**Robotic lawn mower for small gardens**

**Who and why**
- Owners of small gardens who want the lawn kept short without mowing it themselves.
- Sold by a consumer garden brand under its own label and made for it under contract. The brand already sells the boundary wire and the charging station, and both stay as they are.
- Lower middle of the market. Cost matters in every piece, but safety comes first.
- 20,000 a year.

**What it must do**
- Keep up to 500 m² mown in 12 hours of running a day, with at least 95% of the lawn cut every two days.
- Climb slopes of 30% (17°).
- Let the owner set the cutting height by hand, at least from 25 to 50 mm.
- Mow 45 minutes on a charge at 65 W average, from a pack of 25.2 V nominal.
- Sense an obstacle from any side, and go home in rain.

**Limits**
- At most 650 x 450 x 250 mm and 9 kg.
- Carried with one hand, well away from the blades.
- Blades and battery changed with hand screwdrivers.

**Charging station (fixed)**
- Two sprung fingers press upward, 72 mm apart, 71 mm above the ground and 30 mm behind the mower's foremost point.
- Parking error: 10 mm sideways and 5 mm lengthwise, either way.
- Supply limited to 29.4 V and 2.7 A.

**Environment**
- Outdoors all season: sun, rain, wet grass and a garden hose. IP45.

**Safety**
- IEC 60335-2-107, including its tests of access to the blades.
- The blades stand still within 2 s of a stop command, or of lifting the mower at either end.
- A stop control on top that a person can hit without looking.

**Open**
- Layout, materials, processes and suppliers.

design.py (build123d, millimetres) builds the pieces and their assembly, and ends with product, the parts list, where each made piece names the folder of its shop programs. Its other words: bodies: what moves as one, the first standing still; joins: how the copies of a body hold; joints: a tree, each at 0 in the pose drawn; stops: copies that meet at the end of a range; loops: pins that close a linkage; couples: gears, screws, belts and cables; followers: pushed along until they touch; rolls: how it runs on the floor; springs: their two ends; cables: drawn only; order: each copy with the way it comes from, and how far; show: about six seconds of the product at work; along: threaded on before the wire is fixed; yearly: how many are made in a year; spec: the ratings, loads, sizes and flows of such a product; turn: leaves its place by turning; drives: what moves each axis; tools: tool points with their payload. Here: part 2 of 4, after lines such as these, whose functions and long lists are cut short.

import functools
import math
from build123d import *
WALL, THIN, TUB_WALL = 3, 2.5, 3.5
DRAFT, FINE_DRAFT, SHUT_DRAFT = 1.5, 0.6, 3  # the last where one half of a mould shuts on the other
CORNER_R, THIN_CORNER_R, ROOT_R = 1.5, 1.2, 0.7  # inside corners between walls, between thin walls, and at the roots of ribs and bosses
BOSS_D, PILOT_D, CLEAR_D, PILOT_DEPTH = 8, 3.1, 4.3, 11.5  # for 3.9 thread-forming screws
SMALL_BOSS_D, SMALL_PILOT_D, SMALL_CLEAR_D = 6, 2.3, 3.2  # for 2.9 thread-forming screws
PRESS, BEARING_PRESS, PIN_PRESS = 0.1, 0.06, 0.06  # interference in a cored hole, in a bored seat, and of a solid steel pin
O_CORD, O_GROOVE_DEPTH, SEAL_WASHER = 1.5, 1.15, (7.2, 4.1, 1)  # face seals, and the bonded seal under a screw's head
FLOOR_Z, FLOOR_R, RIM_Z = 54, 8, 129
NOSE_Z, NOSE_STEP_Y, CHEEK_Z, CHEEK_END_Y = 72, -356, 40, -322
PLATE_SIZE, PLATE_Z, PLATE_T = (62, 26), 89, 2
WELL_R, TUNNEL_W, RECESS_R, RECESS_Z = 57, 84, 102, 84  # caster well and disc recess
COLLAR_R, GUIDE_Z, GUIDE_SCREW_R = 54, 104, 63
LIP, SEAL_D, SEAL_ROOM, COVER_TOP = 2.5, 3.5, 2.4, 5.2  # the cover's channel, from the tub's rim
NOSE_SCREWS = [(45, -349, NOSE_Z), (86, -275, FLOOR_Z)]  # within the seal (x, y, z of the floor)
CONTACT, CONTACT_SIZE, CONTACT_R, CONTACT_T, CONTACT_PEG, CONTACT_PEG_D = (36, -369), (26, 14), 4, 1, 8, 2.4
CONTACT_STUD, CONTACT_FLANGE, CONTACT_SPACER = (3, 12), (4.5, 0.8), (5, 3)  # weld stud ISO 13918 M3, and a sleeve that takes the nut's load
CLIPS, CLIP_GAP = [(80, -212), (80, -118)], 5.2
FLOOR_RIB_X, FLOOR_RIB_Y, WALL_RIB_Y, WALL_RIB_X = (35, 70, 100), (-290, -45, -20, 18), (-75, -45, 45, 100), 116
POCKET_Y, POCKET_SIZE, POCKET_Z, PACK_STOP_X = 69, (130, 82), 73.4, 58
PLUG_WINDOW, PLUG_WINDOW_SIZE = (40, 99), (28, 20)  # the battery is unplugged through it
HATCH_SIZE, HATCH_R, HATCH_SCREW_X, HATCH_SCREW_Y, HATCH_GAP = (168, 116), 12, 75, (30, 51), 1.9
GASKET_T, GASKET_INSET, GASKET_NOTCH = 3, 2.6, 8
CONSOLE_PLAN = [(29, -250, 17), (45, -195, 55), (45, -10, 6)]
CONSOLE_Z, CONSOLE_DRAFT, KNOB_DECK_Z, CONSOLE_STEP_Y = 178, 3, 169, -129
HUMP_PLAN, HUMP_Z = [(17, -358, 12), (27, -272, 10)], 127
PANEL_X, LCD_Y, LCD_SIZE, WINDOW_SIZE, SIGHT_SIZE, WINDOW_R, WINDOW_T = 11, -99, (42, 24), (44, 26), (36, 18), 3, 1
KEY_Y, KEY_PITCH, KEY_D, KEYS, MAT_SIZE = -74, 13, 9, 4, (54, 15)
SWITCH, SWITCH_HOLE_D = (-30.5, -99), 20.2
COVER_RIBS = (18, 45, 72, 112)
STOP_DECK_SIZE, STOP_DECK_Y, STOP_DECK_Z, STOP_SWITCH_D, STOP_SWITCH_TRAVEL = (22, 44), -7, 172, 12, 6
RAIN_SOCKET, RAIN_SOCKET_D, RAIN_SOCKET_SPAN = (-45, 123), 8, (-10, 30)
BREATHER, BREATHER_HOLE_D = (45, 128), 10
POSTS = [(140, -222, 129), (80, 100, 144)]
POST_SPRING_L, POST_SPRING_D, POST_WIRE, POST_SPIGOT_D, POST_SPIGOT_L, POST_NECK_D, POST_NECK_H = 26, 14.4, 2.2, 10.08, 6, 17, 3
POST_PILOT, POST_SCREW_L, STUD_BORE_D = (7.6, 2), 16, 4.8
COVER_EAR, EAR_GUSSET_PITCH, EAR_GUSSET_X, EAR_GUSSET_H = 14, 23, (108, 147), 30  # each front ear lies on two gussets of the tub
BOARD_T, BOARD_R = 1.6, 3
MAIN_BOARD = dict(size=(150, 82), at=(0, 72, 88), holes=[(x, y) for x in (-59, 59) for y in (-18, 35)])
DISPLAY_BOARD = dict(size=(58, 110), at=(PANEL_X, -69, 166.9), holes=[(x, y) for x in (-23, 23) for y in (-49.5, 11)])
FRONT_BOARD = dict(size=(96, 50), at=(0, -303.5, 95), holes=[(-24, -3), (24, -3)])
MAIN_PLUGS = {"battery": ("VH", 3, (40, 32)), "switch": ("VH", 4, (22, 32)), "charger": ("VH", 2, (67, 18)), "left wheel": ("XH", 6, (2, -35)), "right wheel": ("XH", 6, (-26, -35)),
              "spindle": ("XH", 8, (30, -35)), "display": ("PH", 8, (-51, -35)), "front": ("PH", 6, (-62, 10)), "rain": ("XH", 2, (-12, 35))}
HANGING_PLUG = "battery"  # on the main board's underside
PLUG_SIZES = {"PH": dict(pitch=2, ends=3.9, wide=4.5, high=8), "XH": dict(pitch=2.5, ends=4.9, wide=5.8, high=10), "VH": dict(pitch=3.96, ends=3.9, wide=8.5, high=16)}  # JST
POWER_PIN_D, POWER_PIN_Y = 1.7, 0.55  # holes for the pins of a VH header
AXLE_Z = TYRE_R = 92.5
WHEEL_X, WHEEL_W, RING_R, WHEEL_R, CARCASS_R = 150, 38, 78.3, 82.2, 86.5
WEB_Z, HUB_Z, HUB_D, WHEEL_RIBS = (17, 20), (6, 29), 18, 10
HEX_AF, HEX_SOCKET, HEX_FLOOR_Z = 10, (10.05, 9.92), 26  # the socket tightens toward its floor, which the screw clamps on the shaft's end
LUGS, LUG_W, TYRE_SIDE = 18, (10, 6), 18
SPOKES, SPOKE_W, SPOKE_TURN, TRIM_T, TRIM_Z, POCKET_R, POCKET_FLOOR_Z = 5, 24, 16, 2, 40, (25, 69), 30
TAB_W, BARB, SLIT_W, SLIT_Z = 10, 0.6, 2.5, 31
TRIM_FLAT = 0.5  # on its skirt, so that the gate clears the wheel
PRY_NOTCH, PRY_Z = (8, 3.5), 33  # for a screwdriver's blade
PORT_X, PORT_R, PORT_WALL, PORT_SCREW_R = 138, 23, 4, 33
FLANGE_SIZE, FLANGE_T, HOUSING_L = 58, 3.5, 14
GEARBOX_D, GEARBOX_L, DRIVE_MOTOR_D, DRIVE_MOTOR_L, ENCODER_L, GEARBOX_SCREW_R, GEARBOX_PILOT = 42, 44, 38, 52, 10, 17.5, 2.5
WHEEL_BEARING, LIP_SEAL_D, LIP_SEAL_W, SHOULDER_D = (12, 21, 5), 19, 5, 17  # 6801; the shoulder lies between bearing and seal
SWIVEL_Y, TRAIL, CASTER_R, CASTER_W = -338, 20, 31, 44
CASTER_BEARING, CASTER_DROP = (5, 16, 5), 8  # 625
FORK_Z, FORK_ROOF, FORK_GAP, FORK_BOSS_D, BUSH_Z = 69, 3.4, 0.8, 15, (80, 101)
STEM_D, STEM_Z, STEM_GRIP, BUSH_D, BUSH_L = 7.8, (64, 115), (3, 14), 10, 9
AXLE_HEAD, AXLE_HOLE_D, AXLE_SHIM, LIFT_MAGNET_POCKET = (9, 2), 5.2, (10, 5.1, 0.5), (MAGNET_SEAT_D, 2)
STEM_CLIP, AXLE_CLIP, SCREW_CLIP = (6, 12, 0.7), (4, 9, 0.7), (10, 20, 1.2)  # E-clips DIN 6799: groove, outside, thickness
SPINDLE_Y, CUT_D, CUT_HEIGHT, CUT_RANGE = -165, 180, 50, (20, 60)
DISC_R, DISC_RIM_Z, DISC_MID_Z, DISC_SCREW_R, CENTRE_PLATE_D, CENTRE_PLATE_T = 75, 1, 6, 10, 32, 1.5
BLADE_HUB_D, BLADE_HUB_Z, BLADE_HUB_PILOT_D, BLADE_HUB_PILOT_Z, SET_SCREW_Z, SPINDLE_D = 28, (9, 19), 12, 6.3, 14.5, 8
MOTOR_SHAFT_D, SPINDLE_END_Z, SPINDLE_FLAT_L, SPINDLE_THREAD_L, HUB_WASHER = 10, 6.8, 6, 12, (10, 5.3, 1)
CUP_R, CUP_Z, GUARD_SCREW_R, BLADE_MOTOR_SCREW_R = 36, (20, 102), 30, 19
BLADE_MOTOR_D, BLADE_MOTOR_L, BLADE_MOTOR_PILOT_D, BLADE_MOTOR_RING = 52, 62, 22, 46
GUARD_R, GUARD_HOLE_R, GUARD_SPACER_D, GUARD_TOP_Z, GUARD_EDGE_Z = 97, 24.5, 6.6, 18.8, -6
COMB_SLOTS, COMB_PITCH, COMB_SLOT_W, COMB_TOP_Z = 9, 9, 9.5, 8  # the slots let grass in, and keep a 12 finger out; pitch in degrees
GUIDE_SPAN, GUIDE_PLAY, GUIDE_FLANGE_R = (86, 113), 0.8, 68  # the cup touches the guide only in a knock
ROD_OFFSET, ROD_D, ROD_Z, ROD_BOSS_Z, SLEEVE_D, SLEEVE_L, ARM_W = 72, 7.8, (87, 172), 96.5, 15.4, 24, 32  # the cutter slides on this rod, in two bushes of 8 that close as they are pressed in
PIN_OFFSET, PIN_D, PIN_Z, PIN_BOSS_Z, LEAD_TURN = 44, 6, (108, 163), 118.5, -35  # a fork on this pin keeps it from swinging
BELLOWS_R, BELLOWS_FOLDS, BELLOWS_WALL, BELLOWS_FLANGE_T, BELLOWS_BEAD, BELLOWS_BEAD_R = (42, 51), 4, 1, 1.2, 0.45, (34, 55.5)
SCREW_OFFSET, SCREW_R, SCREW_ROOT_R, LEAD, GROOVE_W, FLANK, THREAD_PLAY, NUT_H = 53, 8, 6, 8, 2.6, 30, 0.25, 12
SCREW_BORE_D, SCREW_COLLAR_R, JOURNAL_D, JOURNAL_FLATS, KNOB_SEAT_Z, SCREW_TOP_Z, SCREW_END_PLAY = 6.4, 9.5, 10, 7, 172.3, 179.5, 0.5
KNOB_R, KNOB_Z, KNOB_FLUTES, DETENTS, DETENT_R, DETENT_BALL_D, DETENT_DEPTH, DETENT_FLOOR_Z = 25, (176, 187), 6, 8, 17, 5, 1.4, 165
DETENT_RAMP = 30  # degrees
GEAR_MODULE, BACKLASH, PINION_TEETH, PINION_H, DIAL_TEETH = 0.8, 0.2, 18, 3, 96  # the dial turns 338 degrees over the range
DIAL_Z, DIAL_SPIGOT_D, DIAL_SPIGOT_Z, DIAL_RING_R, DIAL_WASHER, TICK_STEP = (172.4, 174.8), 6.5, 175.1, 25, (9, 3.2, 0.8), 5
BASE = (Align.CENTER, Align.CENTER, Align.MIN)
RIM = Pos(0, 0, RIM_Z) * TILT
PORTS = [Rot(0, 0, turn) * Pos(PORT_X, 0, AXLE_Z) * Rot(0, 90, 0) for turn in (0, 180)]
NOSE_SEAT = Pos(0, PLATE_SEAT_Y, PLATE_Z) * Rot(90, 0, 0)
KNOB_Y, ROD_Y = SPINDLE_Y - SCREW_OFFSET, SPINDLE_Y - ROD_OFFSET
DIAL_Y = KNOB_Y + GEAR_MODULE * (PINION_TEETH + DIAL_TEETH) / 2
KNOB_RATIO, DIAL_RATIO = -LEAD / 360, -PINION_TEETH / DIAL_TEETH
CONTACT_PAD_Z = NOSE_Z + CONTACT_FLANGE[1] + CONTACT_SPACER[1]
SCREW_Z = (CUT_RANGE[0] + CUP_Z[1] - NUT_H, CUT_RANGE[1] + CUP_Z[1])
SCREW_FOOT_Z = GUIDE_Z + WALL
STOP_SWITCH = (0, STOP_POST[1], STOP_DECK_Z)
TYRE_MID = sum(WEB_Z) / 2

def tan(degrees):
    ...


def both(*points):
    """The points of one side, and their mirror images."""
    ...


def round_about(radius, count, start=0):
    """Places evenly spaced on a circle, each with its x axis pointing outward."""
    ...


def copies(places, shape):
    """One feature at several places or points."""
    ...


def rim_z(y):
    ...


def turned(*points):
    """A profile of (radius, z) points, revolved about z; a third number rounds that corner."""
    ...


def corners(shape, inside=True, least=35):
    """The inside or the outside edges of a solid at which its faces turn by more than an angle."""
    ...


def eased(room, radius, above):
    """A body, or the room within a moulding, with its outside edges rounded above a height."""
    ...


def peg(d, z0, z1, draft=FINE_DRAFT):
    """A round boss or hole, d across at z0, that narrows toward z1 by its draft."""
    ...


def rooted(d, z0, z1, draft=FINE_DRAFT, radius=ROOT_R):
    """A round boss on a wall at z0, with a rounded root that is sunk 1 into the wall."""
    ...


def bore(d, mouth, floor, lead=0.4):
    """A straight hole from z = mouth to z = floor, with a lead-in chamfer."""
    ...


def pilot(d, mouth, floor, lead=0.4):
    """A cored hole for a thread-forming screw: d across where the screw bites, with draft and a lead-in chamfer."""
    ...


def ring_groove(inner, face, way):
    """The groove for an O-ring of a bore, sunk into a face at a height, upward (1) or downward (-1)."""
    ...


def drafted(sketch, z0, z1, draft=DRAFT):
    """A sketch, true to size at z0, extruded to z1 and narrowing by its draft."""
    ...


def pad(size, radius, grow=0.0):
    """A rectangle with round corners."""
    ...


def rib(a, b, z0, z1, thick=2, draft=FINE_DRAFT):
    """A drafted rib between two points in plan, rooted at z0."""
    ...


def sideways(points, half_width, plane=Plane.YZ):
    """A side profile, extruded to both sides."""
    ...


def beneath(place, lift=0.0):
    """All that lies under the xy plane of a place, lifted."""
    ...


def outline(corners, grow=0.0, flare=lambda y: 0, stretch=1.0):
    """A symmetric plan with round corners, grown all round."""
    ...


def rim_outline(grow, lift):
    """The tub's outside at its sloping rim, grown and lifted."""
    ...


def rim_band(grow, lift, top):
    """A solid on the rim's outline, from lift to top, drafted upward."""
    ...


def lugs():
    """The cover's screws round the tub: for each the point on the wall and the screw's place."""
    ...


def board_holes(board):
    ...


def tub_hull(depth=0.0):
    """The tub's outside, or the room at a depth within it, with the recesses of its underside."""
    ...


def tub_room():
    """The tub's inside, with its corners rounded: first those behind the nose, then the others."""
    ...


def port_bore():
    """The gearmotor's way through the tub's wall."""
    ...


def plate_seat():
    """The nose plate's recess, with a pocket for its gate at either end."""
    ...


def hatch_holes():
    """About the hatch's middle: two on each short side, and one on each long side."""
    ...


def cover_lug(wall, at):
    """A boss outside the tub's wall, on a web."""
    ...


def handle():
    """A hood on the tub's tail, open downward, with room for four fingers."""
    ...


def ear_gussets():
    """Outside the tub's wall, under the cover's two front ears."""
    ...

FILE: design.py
def make_tub():
    nose_top, recess_top, floor_top, pocket_top = (z + TUB_WALL for z in (NOSE_Z, RECESS_Z, FLOOR_Z, POCKET_Z))
    nose_bosses = [(Pos(x, y), z, rim_z(y) + SEAL_ROOM) for x, y, z in both(*NOSE_SCREWS)]
    hatch_screws, pocket_back = [(x, POCKET_Y + y) for x, y in hatch_holes()], POCKET_Y + POCKET_SIZE[1] / 2
    swivel, spindle = Pos(0, SWIVEL_Y), Pos(0, SPINDLE_Y)
    guide_screws = [spindle * place for place in round_about(GUIDE_SCREW_R, 4, 45)]
    port_screws = [port * place for port in PORTS for place in round_about(PORT_SCREW_R, 4, 45)]
    boards = [(board_holes(board), root - board["at"][2]) for board, root in ((MAIN_BOARD, pocket_top), (FRONT_BOARD, nose_top))]
    with BuildPart() as tub:
        add(tub_hull() & beneath(RIM))
        add([tub_room(), NOSE_SEAT * plate_seat()], mode=Mode.SUBTRACT)
        # Lugs and bosses for the cover's screws
        add([*[cover_lug(*lug) for lug in lugs()], *[(at * peg(BOSS_D + 0.6, top + 1, foot + TUB_WALL - 1, -FINE_DRAFT)) & beneath(RIM, SEAL_ROOM) for at, foot, top in nose_bosses]])
        # The grip, the gussets, and the boss of the cutter's rod with its rib
        add([handle(), *ear_gussets(), Pos(0, ROD_Y) * peg(ROD_D + 6, recess_top - 1, ROD_BOSS_Z), rib((0, ROD_Y + 5), (0, SPINDLE_Y - COLLAR_R - 1), recess_top - 1, ROD_BOSS_Z - 1, THIN)])
        # The caster's post, the guide's collar and the gearmotors' ports
        add([swivel * turned((0, NOSE_Z + 1), (12.7, NOSE_Z + 1), (12.4, BUSH_Z[0] + WALL), (8.3, BUSH_Z[0] + WALL), (8, BUSH_Z[1]), (0, BUSH_Z[1])),
             spindle * rooted(2 * (COLLAR_R + WALL) + 0.56, recess_top, GUIDE_Z - BELLOWS_FLANGE_T, 1, CORNER_R),
             *copies(PORTS, peg(2 * (PORT_R + PORT_WALL), 0, -11.5, -FINE_DRAFT))])
        # Bosses for guide, flanges, hatch and boards, and the contacts' pegs and pads
        add([*copies(guide_screws, peg(BOSS_D, recess_top - 1, GUIDE_Z)),
             *copies(port_screws, peg(BOSS_D, 0, -11.5, -FINE_DRAFT)),
             *copies(hatch_screws, peg(BOSS_D, floor_top - 1, FLOOR_Z + PILOT_DEPTH + 1)),
             *[boss for holes, root in boards for boss in copies(holes, peg(SMALL_BOSS_D, 0, root - 1, -FINE_DRAFT))],
             *copies(both((CONTACT[0] - CONTACT_PEG, CONTACT[1])), peg(CONTACT_PEG_D, NOSE_Z + 1, NOSE_Z - CONTACT_T, DRAFT)),
             *copies(both(CONTACT), peg(9, nose_top - 1, CONTACT_PAD_Z))])
        # Ribs on the floor, which also cradle the motors, and on the walls
        rib_top = AXLE_Z - GEARBOX_D / 2 - 1
        ribs = [*[rib((x, SPINDLE_Y), (x, POCKET_Y - 40), FLOOR_Z, rib_top, THIN) for x, _ in both(*[(x, 0) for x in FLOOR_RIB_X])],
                *[rib((-PORT_X, y), (PORT_X, y), FLOOR_Z, rib_top - 1, THIN) for y in FLOOR_RIB_Y],
                *[rib((way * WALL_RIB_X, y), (way * PORT_X, y), FLOOR_Z, rim_z(y) - 8, WALL) for y in WALL_RIB_Y for way in (1, -1)]]
        add([web & tub_hull(TUB_WALL / 2) for web in ribs])
        # Ribs at the caster's post, the battery's end stops, and cable clips
        add([*copies([swivel * place for place in round_about(7, 4, 45)], rib((0, 0), (14, 0), nose_top - 1, BUSH_Z[0] + 9)),
             *copies(both((PACK_STOP_X, pocket_back)), rib((0, -9.4), (0, 1.5), POCKET_Z + 1, FLOOR_Z + 4)),
             *copies([(x + u, y) for x, y in both(*CLIPS) for u, _ in both((CLIP_GAP / 2 + 1, 0))], rib((0, -4), (0, 4), recess_top - 1, recess_top + 16))])
        # Seats and openings
        add([swivel * (peg(FORK_BOSS_D + 4.4, NOSE_Z, BUSH_Z[0], DRAFT) + bore(BUSH_D - PRESS, BUSH_Z[1], BUSH_Z[0])),
             spindle * peg(2 * COLLAR_R + 0.8, RECESS_Z - 1, GUIDE_Z, 1),
             Pos(0, ROD_Y) * bore(ROD_D - PIN_PRESS, ROD_BOSS_Z, ROD_Z[0]),
             *copies(PORTS, port_bore()),
             Pos(PLUG_WINDOW) * drafted(pad(PLUG_WINDOW_SIZE, 4), POCKET_Z - CORNER_R, pocket_top, 0),
             *copies(both(CONTACT), peg(CONTACT_SPACER[0] + 0.2, NOSE_Z, CONTACT_PAD_Z, 0) + peg(CONTACT_SPACER[0] + 2 * O_CORD + 0.3, NOSE_Z, NOSE_Z + O_GROOVE_DEPTH))], mode=Mode.SUBTRACT)
        # Pilot holes
        add([*[at * hole for at, foot, top in nose_bosses for hole in (pilot(PILOT_D, top + 0.3, top - PILOT_DEPTH, 0.6), peg(5.4, foot, top - PILOT_DEPTH - 2))],
             *copies(guide_screws, pilot(PILOT_D, GUIDE_Z, recess_top)),
             *copies(port_screws, pilot(PILOT_D, 0, -10.5)),
             *copies(hatch_screws, pilot(PILOT_D, FLOOR_Z, FLOOR_Z + PILOT_DEPTH - 1.5)),
             *[hole for holes, root in boards for hole in copies(holes, pilot(SMALL_PILOT_D, 0, root, 0.3))]], mode=Mode.SUBTRACT)
    return tub.part


@functools.cache
def console(depth=0.0):
    """The cover's raised parts, or the room at a depth within them."""
    with BuildPart() as raised:
        add(drafted(outline(CONSOLE_PLAN, -depth), CONSOLE_Z - depth, 100, -CONSOLE_DRAFT))
        step = CONSOLE_STEP_Y + depth
        add(sideways([(-300, KNOB_DECK_Z - depth), (step - 1.5, KNOB_DECK_Z - depth), (step + 1.5, 187), (-300, 187)], 80), mode=Mode.SUBTRACT)
        add(drafted(outline(HUMP_PLAN, -depth), HUMP_Z - depth, 100, -CONSOLE_DRAFT))
        with Locations((0, STOP_DECK_Y)):
            add(drafted(pad(STOP_DECK_SIZE, 9, -depth), STOP_DECK_Z - depth, 100, -CONSOLE_DRAFT))
    return raised.part


def key_spots():
    return [(KEY_PITCH * (k - (KEYS - 1) / 2), 0) for k in range(KEYS)]


def post_tower(depth=0.0):
    """The tower under a shell post, or its hollow; z = 0 is the spring's seat."""
    top = -POST_NECK_H - depth
    return turned((0, -22), (12 - depth, -22), (POST_NECK_D / 2 + 1.6 - depth, top), (0, top))


def cover_ear(wall, at):
    with BuildSketch() as ear:
        SlotCenterPoint((wall + at * 3) / 4, at, 10)
    return drafted(ear.sketch, rim_z(at.Y) + 0.5, rim_z(at.Y) - 5, -DRAFT)


def make_cover():
    under_console, board_top = CONSOLE_Z - WALL, DISPLAY_BOARD["at"][2] + BOARD_T
    post_x, post_y, _ = POSTS[0]
    knob, detent, rod, dial, lcd = Pos(0, KNOB_Y), Pos(DETENT_R, KNOB_Y), Pos(0, ROD_Y), Pos(0, DIAL_Y), Pos(PANEL_X, LCD_Y)
    under_deck, pilot_top, post_floor = KNOB_DECK_Z - WALL, POST_PILOT[1] - POST_NECK_H, POST_SPIGOT_L - POST_SCREW_L - 1
    board_screws = [(x, y) for x, y, _ in board_holes(DISPLAY_BOARD)]
    with BuildPart() as cover:
        add(rim_band(0.4 + THIN, -LIP - 1, COVER_TOP))
        fillet(cover.faces().sort_by(Axis.Z)[-1].edges(), 2)
        # Console, ears for the screws and the front posts, and the posts' towers.
        add(eased(console(), THIN, HUMP_Z - 5) - beneath(RIM, SEAL_ROOM))
        fillet([edge for edge in corners(cover.part) if edge.center().Z < RIM_Z + 10], CORNER_R)
        add([*[cover_ear(*lug) for lug in lugs()],
             *copies(both((post_x + COVER_EAR - 20, post_y)), drafted(pad((40, 30), 12), rim_z(post_y) + 0.7, rim_z(post_y) - 6, -DRAFT)),
             *copies([(x, y, rim_z(y)) for x, y, _ in both(*NOSE_SCREWS)], peg(10, 3, COVER_TOP + 0.6, DRAFT))])
        add(copies(both(*POSTS), post_tower()))
        # The room under it, and the channel for the seal.
        add([beneath(RIM, -LIP), *copies(both(*POSTS), post_tower(THIN))], mode=Mode.SUBTRACT)
        inner_lip = Solid.make_loft([rim_outline(-TUB_WALL - 0.4, -LIP - 2).outer_wire(), rim_outline(-TUB_WALL - 0.25, SEAL_ROOM + 1).outer_wire()], ruled=True)
        rooms = [(rim_band(-TUB_WALL - 2.6, -LIP - 1, SEAL_ROOM), THIN_CORNER_R), ((rim_band(0.42, -LIP - 1, SEAL_ROOM) - inner_lip).solid(), ROOT_R)]
        add([*[room.fillet(radius, room.faces().sort_by(Axis((0, 0, 0), Plane(RIM).z_dir))[-1].edges()) for room, radius in rooms], eased(console(WALL), CORNER_R, HUMP_Z - 5)], mode=Mode.SUBTRACT)
        # Ribs, the height screw's bearing, the detent's pocket and the display board's bosses.
        add([*[rib((-110, y), (110, y), rim_z(y) + SEAL_ROOM + 1, rim_z(y) - 4) for y in COVER_RIBS],
             knob * peg(JOURNAL_D + 5.5, KNOB_DECK_Z - 1, KNOB_SEAT_Z - SCREW_END_PLAY, DRAFT),
             detent * turned((0, DETENT_FLOOR_Z - 2), (4.2, DETENT_FLOOR_Z - 2), (4.4, KNOB_DECK_Z - 1), (4.3, KNOB_Z[0] - 0.5), (0, KNOB_Z[0] - 0.5)),
             *copies(board_screws, peg(SMALL_BOSS_D, board_top, under_console + 1, -FINE_DRAFT))])
        # The socket for the cutter's rod, the dial's spigot and its pointer, and a boss with a pilot for each post's foot.
        with BuildSketch(mode=Mode.PRIVATE) as pointer:
            Polygon((0, CONSOLE_STEP_Y + 1), (3, CONSOLE_STEP_Y + 8), (-3, CONSOLE_STEP_Y + 8), align=None)
        add([rod * peg(ROD_D + 5.5, KNOB_DECK_Z - 1, ROD_Z[1] + THIN, DRAFT),
             dial * (peg(DIAL_SPIGOT_D, KNOB_DECK_Z - 1, DIAL_SPIGOT_Z) + peg(DIAL_SPIGOT_D, under_deck + 1, under_deck - 0.8)),
             drafted(pointer.sketch, CONSOLE_Z - 1, CONSOLE_Z + 0.6),
             *copies(both(*POSTS), peg(POST_PILOT[0], -POST_NECK_H - 1, pilot_top) + peg(BOSS_D, -POST_NECK_H - 1, post_floor - 2))])
        # Openings for display, keys and switches, and all holes.
        add([lcd * (drafted(pad(WINDOW_SIZE, WINDOW_R, 0.2), CONSOLE_Z - WINDOW_T, CONSOLE_Z + 1) + drafted(pad(SIGHT_SIZE, 2), CONSOLE_Z, under_console - 1, 0)),
             *copies([(PANEL_X + x, KEY_Y) for x, _ in key_spots()], peg(KEY_D + 0.6, CONSOLE_Z, under_console, 0)),
             Pos(SWITCH) * peg(SWITCH_HOLE_D, CONSOLE_Z, under_console, 0),
             Pos(STOP_SWITCH) * peg(STOP_SWITCH_D + 0.2, 0, -WALL, 0),
             knob * bore(JOURNAL_D + 0.25, under_deck, KNOB_SEAT_Z, 0.5),
             rod * bore(ROD_D + 0.2, under_deck, ROD_Z[1] + 0.5, 1),
             dial * pilot(SMALL_PILOT_D, DIAL_SPIGOT_Z, DIAL_SPIGOT_Z - 8, 0.3),
             *copies(both(*POSTS), pilot(PILOT_D, pilot_top, post_floor)),
             detent * bore(DETENT_BALL_D + 0.3, KNOB_Z[0] - 0.5, DETENT_FLOOR_Z, 0.3),
             *copies(board_screws, pilot(SMALL_PILOT_D, board_top, under_console + 0.6, 0.3)),
             *copies([(x, y, rim_z(y)) for x, y, *_ in [*[at for _, at in lugs()], *both(*NOSE_SCREWS)]], peg(CLEAR_D, -4, 7, 0)),
             *[Pos(x, y, rim_z(y)) * peg(d, 0, 7, 0) for (x, y), d in ((RAIN_SOCKET, RAIN_SOCKET_D + 0.3), (BREATHER, BREATHER_HOLE_D))]], mode=Mode.SUBTRACT)
    return cover.part


def make_cover_seal():
    """A ring of sponge cord on the line of the tub's rim, drawn flat"""
    path = (RIM.inverse() * rim_outline(-TUB_WALL / 2, 0)).outer_wire()
    with BuildPart() as seal:
        with BuildSketch(Plane(path @ 0, z_dir=path % 0)):
            Circle(SEAL_D / 2)
        sweep(path=path)
    return seal.part


def make_nose_plate():
    with BuildPart() as plate:
        add(drafted(pad(PLATE_SIZE, 4), 0, PLATE_T, 2))
        fillet(plate.edges().group_by(Axis.Z)[-1], 0.8)
    return plate.part


def make_hatch():
    """Closes the battery pocket; z = 0 is the tub's floor"""
    with BuildPart() as hatch:
        add(drafted(pad(HATCH_SIZE, HATCH_R), 0, -HATCH_GAP - THIN, 3))
        fillet(hatch.edges().group_by(Axis.Z)[0], 1.5)
        add(drafted(pad(HATCH_SIZE, HATCH_R, -2.2), -HATCH_GAP, 1, -DRAFT), mode=Mode.SUBTRACT)
        with Locations(*hatch_holes()):
            add(peg(7.4, -HATCH_GAP - 1, 0, DRAFT))
            Cylinder(CLEAR_D / 2, 12, mode=Mode.SUBTRACT)
    return hatch.part


def make_hatch_gasket():
    """Seals the hatch and pads the battery"""
    with BuildPart() as gasket:
        with BuildSketch():
            add(pad(HATCH_SIZE, HATCH_R, -GASKET_INSET))
            for x, y in hatch_holes():
                outward = Vector(x, 0) if x else Vector(0, y)
                with Locations(Vector(x, y) + outward.normalized() * GASKET_NOTCH):
                    SlotOverall(3 * GASKET_NOTCH, GASKET_NOTCH, rotation=0 if x else 90, mode=Mode.SUBTRACT)
        extrude(amount=GASKET_T)
    return gasket.part


def make_contact():
    """Charging contact under the nose"""
    with BuildPart() as contact:
        with BuildSketch():
            add(pad(CONTACT_SIZE, CONTACT_R))
            with Locations((-CONTACT_PEG, 0)):
                Circle(CONTACT_PEG_D / 2 + 0.1, mode=Mode.SUBTRACT)
        extrude(amount=CONTACT_T)
    return contact.part


def make_window():
    with BuildPart() as window:
        extrude(pad(WINDOW_SIZE, WINDOW_R), amount=WINDOW_T)
    return window.part


MAT_SQUEEZE, MAT_WEB, KEY_SWITCH_H, KEY_GAP = 0.45, 1, 5.05, 0.3
MAT_H = CONSOLE_Z - WALL - DISPLAY_BOARD["at"][2] - BOARD_T


def make_key_mat():
    """Four keys on a frame that the board clamps under the console, at its foot and at its bead; z = 0 is the board"""
    with BuildPart() as mat:
        add(drafted(pad(MAT_SIZE, 3), -MAT_SQUEEZE, MAT_H))
        add(drafted(pad(MAT_SIZE, 3, -1.8), -MAT_SQUEEZE, MAT_H - MAT_WEB), mode=Mode.SUBTRACT)
        add(drafted(pad(MAT_SIZE, 3, -0.4) - pad(MAT_SIZE, 3, -1.9), MAT_H, MAT_H + MAT_SQUEEZE, 15))
        with Locations(*key_spots()):
            add(turned((0, MAT_H - 1), (KEY_D / 2, MAT_H - 1), (KEY_D / 2 - 0.15, MAT_H + 4.2), (KEY_D / 2 - 0.8, MAT_H + 4.8), (0, MAT_H + 5)))
            add(peg(KEY_D - 2.4, MAT_H - MAT_WEB, MAT_H + 2.6, DRAFT), mode=Mode.SUBTRACT)
            add(peg(3, MAT_H + 3, KEY_SWITCH_H + KEY_GAP, DRAFT))
    return mat.part


def bare_board(board, power_pins=()):
    with BuildPart() as laminate:
        with BuildSketch():
            add(pad(board["size"], BOARD_R))
            with Locations(*board["holes"]):
                Circle(SMALL_CLEAR_D / 2, mode=Mode.SUBTRACT)
            for ways, at in power_pins:
                with Locations(at), GridLocations(PLUG_SIZES["VH"]["pitch"], 0, ways, 1):
                    Circle(POWER_PIN_D / 2, mode=Mode.SUBTRACT)
        extrude(amount=BOARD_T)
    return laminate.part


def make_main_board():
    return bare_board(MAIN_BOARD, [(ways, (x, y + (-1 if name == HANGING_PLUG else 1) * POWER_PIN_Y)) for name, (family, ways, (x, y)) in MAIN_PLUGS.items() if family == "VH"])


def make_display_board():
    return bare_board(DISPLAY_BOARD)


def make_front_board():
    return bare_board(FRONT_BOARD)


# Drive wheels.


FLANGE_SEAT_D, FLANGE_SEAT_Z, FLANGE_RING = WHEEL_BEARING[1] - BEARING_PRESS, GEARBOX_PILOT + WHEEL_BEARING[2], 48
LIP_SEAL_Z = HOUSING_L - LIP_SEAL_W


def make_motor_flange(stock=0.0):
    """Carries a gearmotor, the wheel's bearing and its seal; z = 0 is the gearbox's face; stock is left in the seat for boring"""
    seat_r, seat_z = FLANGE_SEAT_D / 2 - stock, FLANGE_SEAT_Z
    with BuildPart() as flange:
        add(drafted(pad((FLANGE_SIZE, FLANGE_SIZE), 5.5), 0, FLANGE_T))
        add(turned((0, 1), (13.5, 1), (13.2, HOUSING_L - 0.6), (12.6, HOUSING_L), (0, HOUSING_L)))
        add(turned((GEARBOX_D / 2 + 0.15, 1), (PORT_R - 0.15, 1), (PORT_R - 0.2, -2.4), (PORT_R - 0.6, -3), (GEARBOX_D / 2 + 0.4, -3), (GEARBOX_D / 2 + 0.15, -2.6)))
        add(turned((0, 0), (seat_r + 0.5, 0), (seat_r, 0.5), (seat_r - stock / 3, seat_z), (SHOULDER_D / 2, seat_z), (SHOULDER_D / 2, LIP_SEAL_Z), (0, LIP_SEAL_Z)), mode=Mode.SUBTRACT)
        # The seal's seat opens outward: until the seal is in, a sleeve reaches the bearing's inner ring.
        add(bore(LIP_SEAL_D, HOUSING_L, LIP_SEAL_Z, 0.5), mode=Mode.SUBTRACT)
        add(ring_groove(FLANGE_RING, 0, 1), mode=Mode.SUBTRACT)
        with Locations(*round_about(GEARBOX_SCREW_R, 4), *round_about(PORT_SCREW_R, 4, 45)):
            Cylinder(CLEAR_D / 2, 2 * FLANGE_T, mode=Mode.SUBTRACT)
    return flange.part


def hexagon(across_flats):
    with BuildSketch() as plan:
        RegularPolygon(across_flats / 2, 6, major_radius=False)
    return plan.sketch


@functools.cache
def make_wheel():
    low, high = WEB_Z
    with BuildPart() as wheel:
        add(turned((0, HUB_Z[0]), (HUB_D / 2 - 0.2, HUB_Z[0]), (HUB_D / 2, low, CORNER_R), (RING_R + 0.9, low, CORNER_R), (RING_R + 1.1, 0), (WHEEL_R - 0.3, 0), (WHEEL_R, TYRE_MID - 1.8), (WHEEL_R + 1, TYRE_MID - 1), (WHEEL_R + 1, TYRE_MID + 1), (WHEEL_R, TYRE_MID + 1.8),
                   (WHEEL_R - 0.6, WHEEL_W - 0.6), (WHEEL_R - 1.2, WHEEL_W), (RING_R + 0.8, WHEEL_W), (RING_R + 0.25, WHEEL_W - 0.8), (RING_R, high, THIN_CORNER_R), (HUB_D / 2, high, CORNER_R), (HUB_D / 2 - 0.1, HUB_Z[1]), (0, HUB_Z[1])))
        # Ribs, the socket for the shaft's hexagon, the screw's hole, and slots for the trim's hooks
        add([place * rib((0, 0), (RING_R - HUB_D / 2 + 3, 0), low + 1, HUB_Z[0] + 1, 2.2) for place in round_about(HUB_D / 2 - 1, WHEEL_RIBS, 180 / WHEEL_RIBS)])
        loft([Pos(0, 0, z) * hexagon(size) for size, z in zip(HEX_SOCKET, (HUB_Z[0], HEX_FLOOR_Z))], mode=Mode.SUBTRACT)
        add(peg(5.3, HEX_FLOOR_Z, HUB_Z[1], 0), mode=Mode.SUBTRACT)
        add(turned((0, HUB_Z[0]), (6.2, HUB_Z[0]), (4.8, HUB_Z[0] + 1), (0, HUB_Z[0] + 1)), mode=Mode.SUBTRACT)
        slot = hook_sector(RING_R - 4.5, RING_R, low - 1, high + 2, TAB_W + 1) + hook_sector(RING_R - 4.5, RING_R + 0.9, low - 2, low, TAB_W + 1)
        add(copies(round_about(0, SPOKES), slot), mode=Mode.SUBTRACT)
    return wheel.part


def hook_sector(r0, r1, z0, z1, width):
    """A short length of a ring, on the x axis."""
    return turned((r0, z0), (r1, z0), (r1, z1), (r0, z1)) & Solid.make_box(r1 + 1, width, 200, Plane((0, -width / 2, -100)))


def make_tyre():
    with BuildPart() as tyre:
        add(turned((WHEEL_R - 1.5, TYRE_MID - TYRE_SIDE), (CARCASS_R - 1.5, TYRE_MID - TYRE_SIDE), (CARCASS_R - 0.5, TYRE_MID - TYRE_SIDE + 1), (CARCASS_R, TYRE_MID),
                   (CARCASS_R - 0.5, TYRE_MID + TYRE_SIDE - 1), (CARCASS_R - 1.5, TYRE_MID + TYRE_SIDE), (WHEEL_R - 1.5, TYRE_MID + TYRE_SIDE)))
        # Two staggered rows of lugs.
        tip = math.sqrt(TYRE_R**2 - (LUG_W[1] / 2) ** 2)
        with BuildSketch(mode=Mode.PRIVATE) as lug:
            Polygon((CARCASS_R - 2.5, -LUG_W[0] / 2), (tip, -LUG_W[1] / 2), (tip, LUG_W[1] / 2), (CARCASS_R - 2.5, LUG_W[0] / 2), align=None)
        for way, start in ((1, 0), (-1, 180 / LUGS)):
            with Locations(*round_about(0, LUGS, start)):
                add(drafted(lug.sketch, TYRE_MID, TYRE_MID + way * (TYRE_SIDE - 1.2), 2))
        add(make_wheel(), mode=Mode.SUBTRACT)
    return tyre.part


def trim_body(depth=0.0):
    """The wheel trim with its pockets between five spokes, or the room at a depth within it."""
    r, low = RING_R - 0.2 - depth, WEB_Z[1] - depth
    with BuildPart() as body:
        foot = [(r, low)] if depth else [(r - 1, low), (r, low + 1)]  # the chamfer clears the wheel's corner
        add(turned((0, low), *foot, (r - 0.25, WHEEL_W - 1.6 - depth), (r - 1.2, WHEEL_W - 0.8 - depth), (POCKET_R[0] - 6, TRIM_Z - depth), (0, TRIM_Z - depth)))
        add(sideways([(r - TRIM_FLAT, low), (r + 1, low), (r + 1, TRIM_Z), (r - TRIM_FLAT - 0.25, TRIM_Z)], SPOKE_W), mode=Mode.SUBTRACT)
        with BuildSketch(mode=Mode.PRIVATE) as pockets:
            Circle(POCKET_R[1] + depth)
            Circle(POCKET_R[0] - depth, mode=Mode.SUBTRACT)
            with Locations(*round_about(RING_R / 2, SPOKES)):
                Rectangle(RING_R, SPOKE_W - 2 * depth, mode=Mode.SUBTRACT)
            fillet(pockets.vertices(), 1.5 + depth)
        for pocket in drafted(pockets.sketch, POCKET_FLOOR_Z - depth, TRIM_Z + 1, -12).solids():
            add(pocket.fillet(TRIM_T / 2 + depth, pocket.edges().group_by(Axis.Z)[0]), mode=Mode.SUBTRACT)
        if depth:
            fillet([edge for edge in corners(body.part, False, 55) if edge.center().Z > POCKET_FLOOR_Z], TRIM_T / 2)
    return body.part


def trim_slits():
    """One on either side of each hook, so that it springs."""
    aside = (TAB_W + SLIT_W) / 2 + 0.3
    return [place * rib((RING_R - 4, y), (RING_R + 1, y), WEB_Z[1] - 1, SLIT_Z, SLIT_W, SHUT_DRAFT) for place in round_about(0, SPOKES) for y in (aside, -aside)]


def pry_notch():
    """In the trim's edge, midway between two hooks."""
    width, depth = PRY_NOTCH
    return Rot(0, 0, -180 / SPOKES) * rib((RING_R - depth, 0), (RING_R + 1, 0), PRY_Z, TRIM_Z, width, -3)


def make_wheel_trim():
    r, catch = RING_R - 0.2, WEB_Z[0] - 0.1
    with BuildPart() as trim:
        add(trim_body())
        add(trim_body(TRIM_T), mode=Mode.SUBTRACT)
        # A shallow flute along each spoke, and a ring round the hub.
        with Locations(*[place * Rot(0, 2.7, 0) for place in round_about(sum(POCKET_R) / 2 + 2, SPOKES)]):
            add(drafted(pad((38, 7), 3), TRIM_Z - 2.1, TRIM_Z + 2, -20), mode=Mode.SUBTRACT)
        add(turned((15, TRIM_Z + 1), (15.5, TRIM_Z - 0.5), (16.3, TRIM_Z - 0.5), (16.8, TRIM_Z + 1)), mode=Mode.SUBTRACT)
        # Five hooks whose backs slope at 45 degrees, their slits, and the notch to prise it off by
        hook = turned((r - 1.9, WEB_Z[1] + 1), (r - 0.1, WEB_Z[1] + 1), (r - 0.1, catch + 0.3), (RING_R + BARB, catch - BARB), (RING_R + BARB, catch - 1.2), (r - 0.6, catch - 4), (r - 1.7, catch - 4))
        add([place * (hook & rib((r - 5, 0), (r + 5, 0), WEB_Z[1] + 1, catch - 5, TAB_W)) for place in round_about(0, SPOKES)])
        add([*trim_slits(), pry_notch()], mode=Mode.SUBTRACT)
    return trim.part


# Caster.

FORK_IN = CASTER_W / 2 + FORK_GAP
FORK_OUT = FORK_IN + 3.6


def make_caster_fork():
    """Moulded round its stem, which stands on the z axis; z = 0 is the ground."""
    foot = CASTER_R - 7
    with BuildPart() as fork:
        add(sideways([(-FORK_OUT - 0.08, foot), (FORK_OUT + 0.08, foot), (FORK_OUT - 0.5, FORK_Z - 5), (FORK_OUT - 5.5, FORK_Z), (5.5 - FORK_OUT, FORK_Z), (0.5 - FORK_OUT, FORK_Z - 5)], 60, Plane.XZ))
        add(sideways([(-FORK_IN - 0.08, foot), (FORK_IN + 0.08, foot), (FORK_IN - 0.45, FORK_Z - 6.5), (FORK_IN - 3.6, FORK_Z - FORK_ROOF), (3.6 - FORK_IN, FORK_Z - FORK_ROOF), (0.45 - FORK_IN, FORK_Z - 6.5)], 60, Plane.XZ), mode=Mode.SUBTRACT)
        add(fork_side(), mode=Mode.INTERSECT)
        add(peg(FORK_BOSS_D, FORK_Z - 1, BUSH_Z[0] - 1))
        add(peg(STEM_D, BUSH_Z[0], FORK_Z - 5, 0), mode=Mode.SUBTRACT)
        with Locations((0, TRAIL, CASTER_R)):
            Cylinder(AXLE_HOLE_D / 2, 80, rotation=(0, 90, 0), mode=Mode.SUBTRACT)
    return fork.part


def fork_side():
    with BuildPart() as side:
        with BuildSketch(Plane.YZ) as profile:
            foot, top = CASTER_R - 7, FORK_Z + 1
            Polygon((-10.8, top), (-11.5, FORK_Z - 12), (TRAIL - 4, foot), (TRAIL + 7, foot), (TRAIL + 7 - (top - foot) * tan(SHUT_DRAFT), top), align=None)
            fillet(profile.vertices().group_by(Axis.Y)[0], 5)
        extrude(amount=40, both=True)
    return side.part


CASTER_SEAT_D = CASTER_BEARING[1] - BEARING_PRESS

def make_caster_half(stock=0.0):
    """Two of these, welded, are the ball-like wheel; z = 0 is their seam; stock is left in the seat for boring."""
    side, seat_r, seat_z = CASTER_W / 2, CASTER_SEAT_D / 2, CASTER_W / 2 - CASTER_BEARING[2]
    with BuildPart() as half:
        with BuildSketch(Plane.XZ):
            Circle(CASTER_R)
            Rectangle(CASTER_R, side, align=(Align.MIN, Align.MIN), mode=Mode.INTERSECT)
            with BuildSketch(mode=Mode.SUBTRACT):
                Circle(CASTER_R - THIN)
                Polygon((0, 0), (CASTER_R, 0), (CASTER_R, side - THIN), (seat_r + 2.6, side - THIN), (seat_r + 2.4, seat_z - 2), (0, seat_z - 2), align=None, mode=Mode.INTERSECT)
        revolve(axis=Axis.Z)
        # Three ribs, whose ends locate the other half
        inside = Solid.make_sphere(CASTER_R - 1.2) - beneath(Location())
        add([place * ((rib((0, 0), (22, 0), side - 1, 0.5) & (Pos(-seat_r - 1.5, 0) * inside)) + rib((14.5, 0), (CASTER_R - THIN - seat_r - 1.7, 0), 2, -2.5, 1.4)) for place in round_about(seat_r + 1.5, 3, 30)])
        add([bore(2 * (seat_r - stock), side, seat_z), peg(CASTER_BEARING[1] - 3, 0, side, 0)], mode=Mode.SUBTRACT)
    return half.part


STEM_L = STEM_Z[1] - STEM_Z[0]
STEM_GROOVE_Z = BUSH_Z[1] + 1 + CASTER_DROP - STEM_Z[0]
AXLE_GROOVE_Z = 2 * FORK_OUT + 0.5
AXLE_D, AXLE_L = CASTER_BEARING[0] - 0.06, AXLE_GROOVE_Z + 2.7


def groove(clip, z):
    """Diameter, start and end of a clip's groove."""
    return clip[0], z, z + clip[2] + 0.05


def make_caster_stem():
    """Knurled where the fork grips it; grooved for an E-clip, with a pocket for the lift magnet"""
    r, (root, start, end) = STEM_D / 2, groove(STEM_CLIP, STEM_GROOVE_Z)
    with BuildPart() as stem:
        add(turned((0, 0), (r - 0.5, 0), (r, 0.5), (r, start), (root / 2, start), (root / 2, end), (r, end), (r, STEM_L - 0.4), (r - 0.4, STEM_L), (0, STEM_L)))
        add(peg(LIFT_MAGNET_POCKET[0], STEM_L, STEM_L - LIFT_MAGNET_POCKET[1], 0), mode=Mode.SUBTRACT)
    return stem.part


def make_caster_axle():
    """For two 625 bearings; grooved for an E-clip"""
    r, head, (root, start, end) = AXLE_D / 2, AXLE_HEAD[0] / 2, groove(AXLE_CLIP, AXLE_GROOVE_Z)
    with BuildPart() as axle:
        add(turned((0, -AXLE_HEAD[1]), (head - 0.5, -AXLE_HEAD[1]), (head, 0.5 - AXLE_HEAD[1]), (head, 0), (r, 0),
                   (r, start), (root / 2, start), (root / 2, end), (r, end), (r, AXLE_L - 0.5), (r - 0.5, AXLE_L), (0, AXLE_L)))
    return axle.part


# Cutter and its height gear

DISC_SCREWS, CENTRE_HOLE_D = round_about(DISC_SCREW_R, 3, 60), HUB_WASHER[0] + 0.5


def cup_r(z):
    """The cup's outside at a height above the blades."""
    return CUP_R - (CUP_Z[1] - z) * tan(FINE_DRAFT)


def helical(points, turn=1.0):
    """A profile of (radius, z) points, swept along the height screw's helix."""
    with BuildPart() as wound:
        with BuildLine() as path:
            Helix(LEAD, LEAD * turn, SCREW_R)
        with BuildSketch(Plane.XZ):
            Polygon(*points, align=None)
        sweep(path=path.line, is_frenet=True)
    return wound.part


def thread_section(inner, outer, play=0.0):
    """The section of the screw's groove between two radii, less the play of its flanks."""
    half = [GROOVE_W / 2 + (r - SCREW_ROOT_R) * tan(FLANK) - play for r in (inner, outer)]
    return [(inner, -half[0]), (outer, -half[1]), (outer, half[1]), (inner, half[0])]


NUT_TURN = 0.75
NUT_START = Pos(0, -SCREW_OFFSET, CUP_Z[1] - NUT_H / 2 - LEAD * NUT_TURN / 2)


def make_motor_cup():
    bottom, top = CUP_Z
    nut_r = SCREW_R + THREAD_PLAY
    with BuildPart() as cup:
        add(turned((0, bottom), (cup_r(bottom) - 0.4, bottom), (cup_r(bottom + 0.4), bottom + 0.4), (CUP_R, top), (0, top)))
        # The arm: a plate on two ribs, with the nut and, close beside it, the sleeve for the rod's bushes.
        ribs = [((x, 5 - CUP_R), (math.copysign(nut_r + 1.2, x), -SCREW_OFFSET)) for x, _ in both(((ARM_W - WALL) / 2, 0))]
        with BuildSketch(mode=Mode.PRIVATE) as plate:
            Polygon(*ribs[1], (1.5 - SLEEVE_D / 2, -ROD_OFFSET), (SLEEVE_D / 2 - 1.5, -ROD_OFFSET), *ribs[0][::-1], align=None)
        add([drafted(plate.sketch, top, top - THIN),
             *[rib(*ends, top, top - NUT_H, WALL) for ends in ribs],
             rib((0, -SCREW_OFFSET), (0, -ROD_OFFSET), top, top - NUT_H, 2 * WALL),
             Pos(0, -SCREW_OFFSET) * peg(2 * (nut_r + 2.8), top, top - NUT_H),
             Pos(0, -ROD_OFFSET) * peg(SLEEVE_D, top, top - SLEEVE_L)])
        with Locations((0, -ROD_OFFSET)):
            add([bore(BUSH_D - PRESS, top, top - BUSH_L), bore(BUSH_D - PRESS, top - SLEEVE_L, top - SLEEVE_L + BUSH_L), peg(ROD_D + 1, top - BUSH_L, top - SLEEVE_L)], mode=Mode.SUBTRACT)
        # The fork for the pin.
        add(rib((0, CUP_R - WALL), (0, PIN_OFFSET + PIN_D), top, top - WALL, PIN_D + 10))
        add(rib((0, PIN_OFFSET - PIN_D / 2 - 1), (0, PIN_OFFSET + 2 * PIN_D), top, top - WALL, PIN_D + 0.2, 0), mode=Mode.SUBTRACT)
        # The nut.
        with Locations((0, -SCREW_OFFSET, top)):
            Cylinder(nut_r, 3 * NUT_H, mode=Mode.SUBTRACT)
        add(NUT_START * helical(thread_section(SCREW_ROOT_R + THREAD_PLAY, nut_r + 0.4, THREAD_PLAY), NUT_TURN))
        add(turned((0, top), (CUP_R - WALL, top), (cup_r(bottom + WALL) - WALL, bottom + WALL, CORNER_R), (0, bottom + WALL)), mode=Mode.SUBTRACT)
        # Bosses for the guard, holes and O-ring groove for the motor, and the notch for its lead.
        with Locations(*round_about(GUARD_SCREW_R, 3, 90)):
            add(peg(7.4, bottom + 1, bottom + PILOT_DEPTH + 1))
            add(pilot(PILOT_D, bottom, bottom + PILOT_DEPTH - 1.2), mode=Mode.SUBTRACT)
        add([bore(BLADE_MOTOR_PILOT_D + 0.15, bottom + WALL, bottom), ring_groove(BLADE_MOTOR_RING, bottom + WALL, -1)], mode=Mode.SUBTRACT)
        with Locations(Pos(0, 0, bottom)), Locations(*round_about(BLADE_MOTOR_SCREW_R, 4, 45)):
            Cylinder(CLEAR_D / 2, 2 * WALL, mode=Mode.SUBTRACT)
        add(lead_notch(), mode=Mode.SUBTRACT)
    return cup.part


def lead_notch():
    return Rot(0, 0, LEAD_TURN) * rib((0, CUP_R - 6), (0, CUP_R + 3), CUP_Z[1] + 1, CUP_Z[1] - 14, 10, 4)


def guide_r(z):
    """The guide's bore, which comes closest to the cup where that stands lowest."""
    return cup_r(z - CUT_RANGE[0]) + GUIDE_PLAY


def make_cup_guide():
    (low, high), deck_z = GUIDE_SPAN, GUIDE_Z + WALL
    waist = guide_r(GUIDE_Z) + 3.4
    with BuildPart() as guide:
        add(turned((guide_r(low), low), (waist - 0.5, low), (waist, GUIDE_Z, CORNER_R), (GUIDE_FLANGE_R, GUIDE_Z), (GUIDE_FLANGE_R - 0.04, deck_z), (waist, deck_z, CORNER_R), (waist - 0.55, high), (guide_r(high) + 0.7, high), (guide_r(high - 1), high - 1)))
        # Room for the cup's arm and its sleeve, and the boss of the pin.
        add([rib((0, 8 - CUP_R), (0, -CUP_R - 8), deck_z + 1, high + 1, ARM_W + 3, -DRAFT), Pos(0, -ROD_OFFSET) * peg(SLEEVE_D + 2, GUIDE_Z, deck_z, 0)], mode=Mode.SUBTRACT)
        with Locations((0, PIN_OFFSET)):
            add(peg(PIN_D + 5.6, deck_z - 1, PIN_BOSS_Z))
            add(bore(PIN_D - PIN_PRESS, PIN_BOSS_Z, PIN_Z[0]), mode=Mode.SUBTRACT)
        add([place * rib((0, 0), (GUIDE_FLANGE_R - waist - 2, 0), deck_z - 1, high) for start in (0, 22, -22) for place in round_about(waist - 1, 2, start)])
        # The spigot that the height screw turns on.
        with Locations((0, -SCREW_OFFSET)):
            spigot = SCREW_BORE_D / 2 - 0.15
            add(turned((0, deck_z - 1), (spigot, deck_z - 1), (spigot - 0.09, deck_z + 6.4), (spigot - 0.6, deck_z + 7), (0, deck_z + 7)))
            add(peg(2.6, GUIDE_Z, deck_z + 5), mode=Mode.SUBTRACT)
        with Locations(Pos(0, 0, GUIDE_Z)), Locations(*round_about(GUIDE_SCREW_R, 4, 45)):
            Cylinder(CLEAR_D / 2, 2 * WALL, mode=Mode.SUBTRACT)
    return guide.part


def make_guide_rod():
    """Stands in the tub and ends in the cover's socket; z = 0 is its foot"""
    return dowel(ROD_D, *ROD_Z)


def make_height_screw():
    """Coarse thread 16 x 8 with flanks at 30 degrees, and two flats along the mould's parting."""
    (foot, collar), r = SCREW_Z, JOURNAL_D / 2
    neck, (clip_d, _, clip_t) = KNOB_DECK_Z - WALL - SCREW_END_PLAY, SCREW_CLIP
    with BuildPart() as screw:
        add(turned((0, foot), (SCREW_ROOT_R + 0.8, foot), (SCREW_R, foot + 1.2), (SCREW_R, collar), (0, collar)))
        turn, first = helical(thread_section(SCREW_ROOT_R, SCREW_R + 0.5)), (NUT_START.position.Z + CUT_HEIGHT - foot) % LEAD - 2 * LEAD
        for k in range(math.ceil((collar - foot) / LEAD) + 3):
            add(Pos(0, 0, foot + first + k * LEAD) * turn, mode=Mode.SUBTRACT)
        flat = SCREW_ROOT_R + 0.4
        add(sideways([(flat, 0), (flat - 0.25, 10), (0.25 - flat, 10), (-flat, 0), (0.25 - flat, -10), (flat - 0.25, -10)], SCREW_TOP_Z, Plane.XY), mode=Mode.INTERSECT)
        # The foot, grooved for the E-clip that ends the cup's way down.
        land = foot - clip_t - 0.05
        add(turned((0, SCREW_FOOT_Z), (SCREW_ROOT_R - 0.3, SCREW_FOOT_Z), (SCREW_ROOT_R, SCREW_FOOT_Z + 0.3), (SCREW_ROOT_R, land), (clip_d / 2, land), (clip_d / 2, foot + 1), (0, foot + 1)))
        # The collar that ends its way up, the journal with a groove for an O-ring 7.5 x 1.5, and two flats for the knob.
        add(turned((0, collar), (SCREW_COLLAR_R, collar), (SCREW_COLLAR_R, neck - 0.3), (r, neck), (r, KNOB_DECK_Z - 1), (3.9, KNOB_DECK_Z - 1), (3.9, KNOB_DECK_Z + 1), (r, KNOB_DECK_Z + 1), (r, SCREW_TOP_Z - 0.5), (r - 0.5, SCREW_TOP_Z), (0, SCREW_TOP_Z)))
        with Locations((0, JOURNAL_FLATS / 2 + 2, KNOB_SEAT_Z), (0, -JOURNAL_FLATS / 2 - 2, KNOB_SEAT_Z)):
            Box(2 * JOURNAL_D, 4, 10, align=BASE, mode=Mode.SUBTRACT)
        add([peg(SCREW_BORE_D, SCREW_FOOT_Z, collar + 1), pilot(PILOT_D, SCREW_TOP_Z, collar + 3.5, 0.3)], mode=Mode.SUBTRACT)
    return screw.part


def knob_plan(depth=0.0):
    with BuildSketch() as plan:
        Circle(KNOB_R - depth)
        with Locations(*round_about(KNOB_R + 7, KNOB_FLUTES)):
            Circle(9.2 + depth, mode=Mode.SUBTRACT)
    return plan.sketch


def gear(teeth):
    """An involute gear of 20 degrees, with a gap on its y axis."""
    pitch_r, pressure = GEAR_MODULE * teeth / 2, math.radians(20)
    base, root, tip = pitch_r * math.cos(pressure), pitch_r - 1.25 * GEAR_MODULE, pitch_r + GEAR_MODULE

    def flank(r, side):
        roll = math.acos(min(base / r, 1))
        half = (math.pi * GEAR_MODULE - BACKLASH) / (4 * pitch_r) + math.tan(pressure) - pressure - math.tan(roll) + roll
        return r * math.cos(half), side * r * math.sin(half)

    with BuildSketch() as tooth:
        with BuildLine():
            arcs = [ThreePointArc(*[flank(r, side) for r in (max(base, root - 0.2), pitch_r, tip)]) for side in (1, -1)]
            Line(arcs[0] @ 1, arcs[1] @ 1)
            Polyline(arcs[0] @ 0, flank(root - 0.5, 1), flank(root - 0.5, -1), arcs[1] @ 0)
        make_face()
    with BuildSketch() as plan:
        Circle(root)
        with PolarLocations(0, teeth, 90 + 180 / teeth):
            add(tooth.sketch)
    return plan.sketch


def make_height_knob():
    (low, top), roof = KNOB_Z, KNOB_Z[1] - THIN
    with BuildPart() as knob:
        add(drafted(knob_plan(), low, top))
        add(drafted(knob_plan(2), low, roof), mode=Mode.SUBTRACT)
        # Hub with the dial's pinion and two flats, and a well for the screw's head.
        add(peg(GEAR_MODULE * (PINION_TEETH + 2) + 0.4, roof + 1, KNOB_SEAT_Z + PINION_H))
        extrude(Pos(0, 0, KNOB_SEAT_Z) * Rot(0, 0, 180 / PINION_TEETH) * gear(PINION_TEETH), amount=PINION_H)
        with BuildSketch(mode=Mode.PRIVATE) as socket:
            Circle(JOURNAL_D / 2 + 0.08)
            Rectangle(2 * JOURNAL_D, JOURNAL_FLATS + 0.15, mode=Mode.INTERSECT)
        add(drafted(socket.sketch, SCREW_TOP_Z, KNOB_SEAT_Z, -FINE_DRAFT), mode=Mode.SUBTRACT)
        add([peg(9, top, SCREW_TOP_Z + 2, 3), peg(CLEAR_D, SCREW_TOP_Z, top, 0)], mode=Mode.SUBTRACT)
        # The notched ring that the detent ball runs on.
        add(turned((DETENT_R - 1, low), (DETENT_R + 1, low), (DETENT_R + 1.15, roof + 1), (DETENT_R - 1.15, roof + 1)))
        half = DETENT_DEPTH / tan(DETENT_RAMP)
        add(copies(round_about(DETENT_R, DETENTS), sideways([(-half, low), (half, low), (0, low + DETENT_DEPTH)], 1.5)), mode=Mode.SUBTRACT)
    return knob.part


def make_height_dial():
    """Shows the cutting height: a tick for each 5, the longer the higher, passes the pointer on the console."""
    (low, top), rim = DIAL_Z, GEAR_MODULE * DIAL_TEETH / 2 - 2.5
    with BuildPart() as dial:
        extrude(Pos(0, 0, low) * gear(DIAL_TEETH), amount=top - low)
        # The hub, and the ring that it lies on.
        add([peg(DIAL_SPIGOT_D + 4.4, low + 1, KNOB_DECK_Z + 0.5), turned((DIAL_RING_R - 0.7, KNOB_DECK_Z), (DIAL_RING_R + 0.7, KNOB_DECK_Z), (DIAL_RING_R + 0.8, low + 1), (DIAL_RING_R - 0.8, low + 1))])
        add(bore(DIAL_SPIGOT_D + 0.2, KNOB_DECK_Z + 0.5, top), mode=Mode.SUBTRACT)
        for k, height in enumerate(range(CUT_RANGE[0], CUT_RANGE[1] + 1, TICK_STEP)):
            turn = (CUT_HEIGHT - height) / KNOB_RATIO * DIAL_RATIO
            add(Rot(0, 0, turn) * rib((0, rim), (0, rim - 3 - 1.5 * k), top - 0.5, top + 1, 1.2, -5), mode=Mode.SUBTRACT)
    return dial.part


BELLOWS_Z = CUT_HEIGHT + GUARD_TOP_Z


def bellows_line(out=0.0):
    """The folds' middle line from the lower flange to the upper, moved outward; z = 0 is the guard."""
    low, high = BELLOWS_FLANGE_T, GUIDE_Z - BELLOWS_FLANGE_T - BELLOWS_Z + 0.3
    step = (high - low) / (2 * BELLOWS_FOLDS + 0.5)
    line = [(BELLOWS_R[0] + out, low)]
    for k in range(2 * BELLOWS_FOLDS + 1):
        outer = k % 2
        flat = 0.95 + (out if outer else -out) * 0.75
        line += [(BELLOWS_R[outer] + out, low + (k + 0.25) * step + way * flat) for way in (-1, 1)]
    return [line[0], *line[2:-1], (BELLOWS_R[0] + out, high)]


def make_bellows():
    inner, outer = bellows_line(-BELLOWS_WALL / 2), bellows_line(BELLOWS_WALL / 2)
    top, flange_r = outer[-1][1] + BELLOWS_FLANGE_T - 0.3, COLLAR_R + WALL + 0.5
    with BuildPart() as bellows:
        add(turned((GUARD_HOLE_R + 0.5, 0), (outer[0][0], 0), *outer[1:-1], (outer[-1][0], top - BELLOWS_FLANGE_T), (flange_r, top - BELLOWS_FLANGE_T), (flange_r, top), (inner[-1][0], top), *inner[-2::-1], (GUARD_HOLE_R + 0.5, BELLOWS_FLANGE_T)))
        # A sealing bead on each flange: against the cup, and against the tub's collar.
        for r, z, way in zip(BELLOWS_BEAD_R, (BELLOWS_FLANGE_T, top - BELLOWS_FLANGE_T), (1, -1)):
            add(turned((r - 0.6, z), (r + 0.6, z), (r + 0.2, z + way * BELLOWS_BEAD), (r - 0.2, z + way * BELLOWS_BEAD)))
        with Locations(*round_about(GUARD_SCREW_R, 3, 90)):
            Cylinder(GUARD_SPACER_D / 2 + 0.05, 4 * BELLOWS_FLANGE_T, mode=Mode.SUBTRACT)
    return bellows.part


def guard_dish(depth=0.0):
    top, low = GUARD_TOP_Z - depth, GUARD_EDGE_Z - depth
    return turned((0, low), (GUARD_R - depth, low), (GUARD_R - 0.6 - depth, 9 - depth / 2), (GUARD_R - 16 - depth / 3, top), (0, top))


def comb_slots():
    """In the guard's rim, before and behind the disc."""
    slot = rib((GUARD_R - 8, 0), (GUARD_R + 3, 0), GUARD_EDGE_Z - 1, COMB_TOP_Z, COMB_SLOT_W + 1, 3)
    return [Rot(0, 0, way + COMB_PITCH * (k - (COMB_SLOTS - 1) / 2)) * slot for way in (90, -90) for k in range(COMB_SLOTS)]


def make_blade_guard():
    under = GUARD_TOP_Z - THIN
    with BuildPart() as guard:
        add(guard_dish())
        add([guard_dish(THIN), *comb_slots()], mode=Mode.SUBTRACT)
        # The labyrinth's outer ring, and spacers that set the squeeze of the bellows.
        add(peg(2 * GUARD_HOLE_R + 3.4, under + 1, DISC_MID_Z + WALL + 1.5, DRAFT))
        add(peg(2 * GUARD_HOLE_R, GUARD_TOP_Z, DISC_MID_Z, -FINE_DRAFT), mode=Mode.SUBTRACT)
        with Locations(*round_about(GUARD_SCREW_R, 3, 90)):
            add(peg(GUARD_SPACER_D, GUARD_TOP_Z - 1, CUP_Z[0], DRAFT))
            add(peg(CLEAR_D, CUP_Z[0], under - 1, 0), mode=Mode.SUBTRACT)
    return guard.part


def make_blade_hub():
    """An end screw clamps it against the shoulder of the motor's shaft; three M4 for the disc, and one M4 for the set screw."""
    (low, high), r, spigot, hole = BLADE_HUB_Z, BLADE_HUB_D / 2, BLADE_HUB_PILOT_D / 2, SPINDLE_D / 2
    with BuildPart() as hub:
        add(turned((hole, BLADE_HUB_PILOT_Z), (spigot - 0.4, BLADE_HUB_PILOT_Z), (spigot, BLADE_HUB_PILOT_Z + 0.4), (spigot, low), (r - 0.5, low), (r, low + 0.5), (r, high - 0.5), (r - 0.5, high), (hole + 0.4, high), (hole, high - 0.4)))
        with Locations(*DISC_SCREWS):
            Cylinder(2, 3 * high, mode=Mode.SUBTRACT)
        with Locations((0, 0, SET_SCREW_Z)):
            Cylinder(2, r + 1, rotation=(0, 90, 0), align=BASE, mode=Mode.SUBTRACT)
    return hub.part
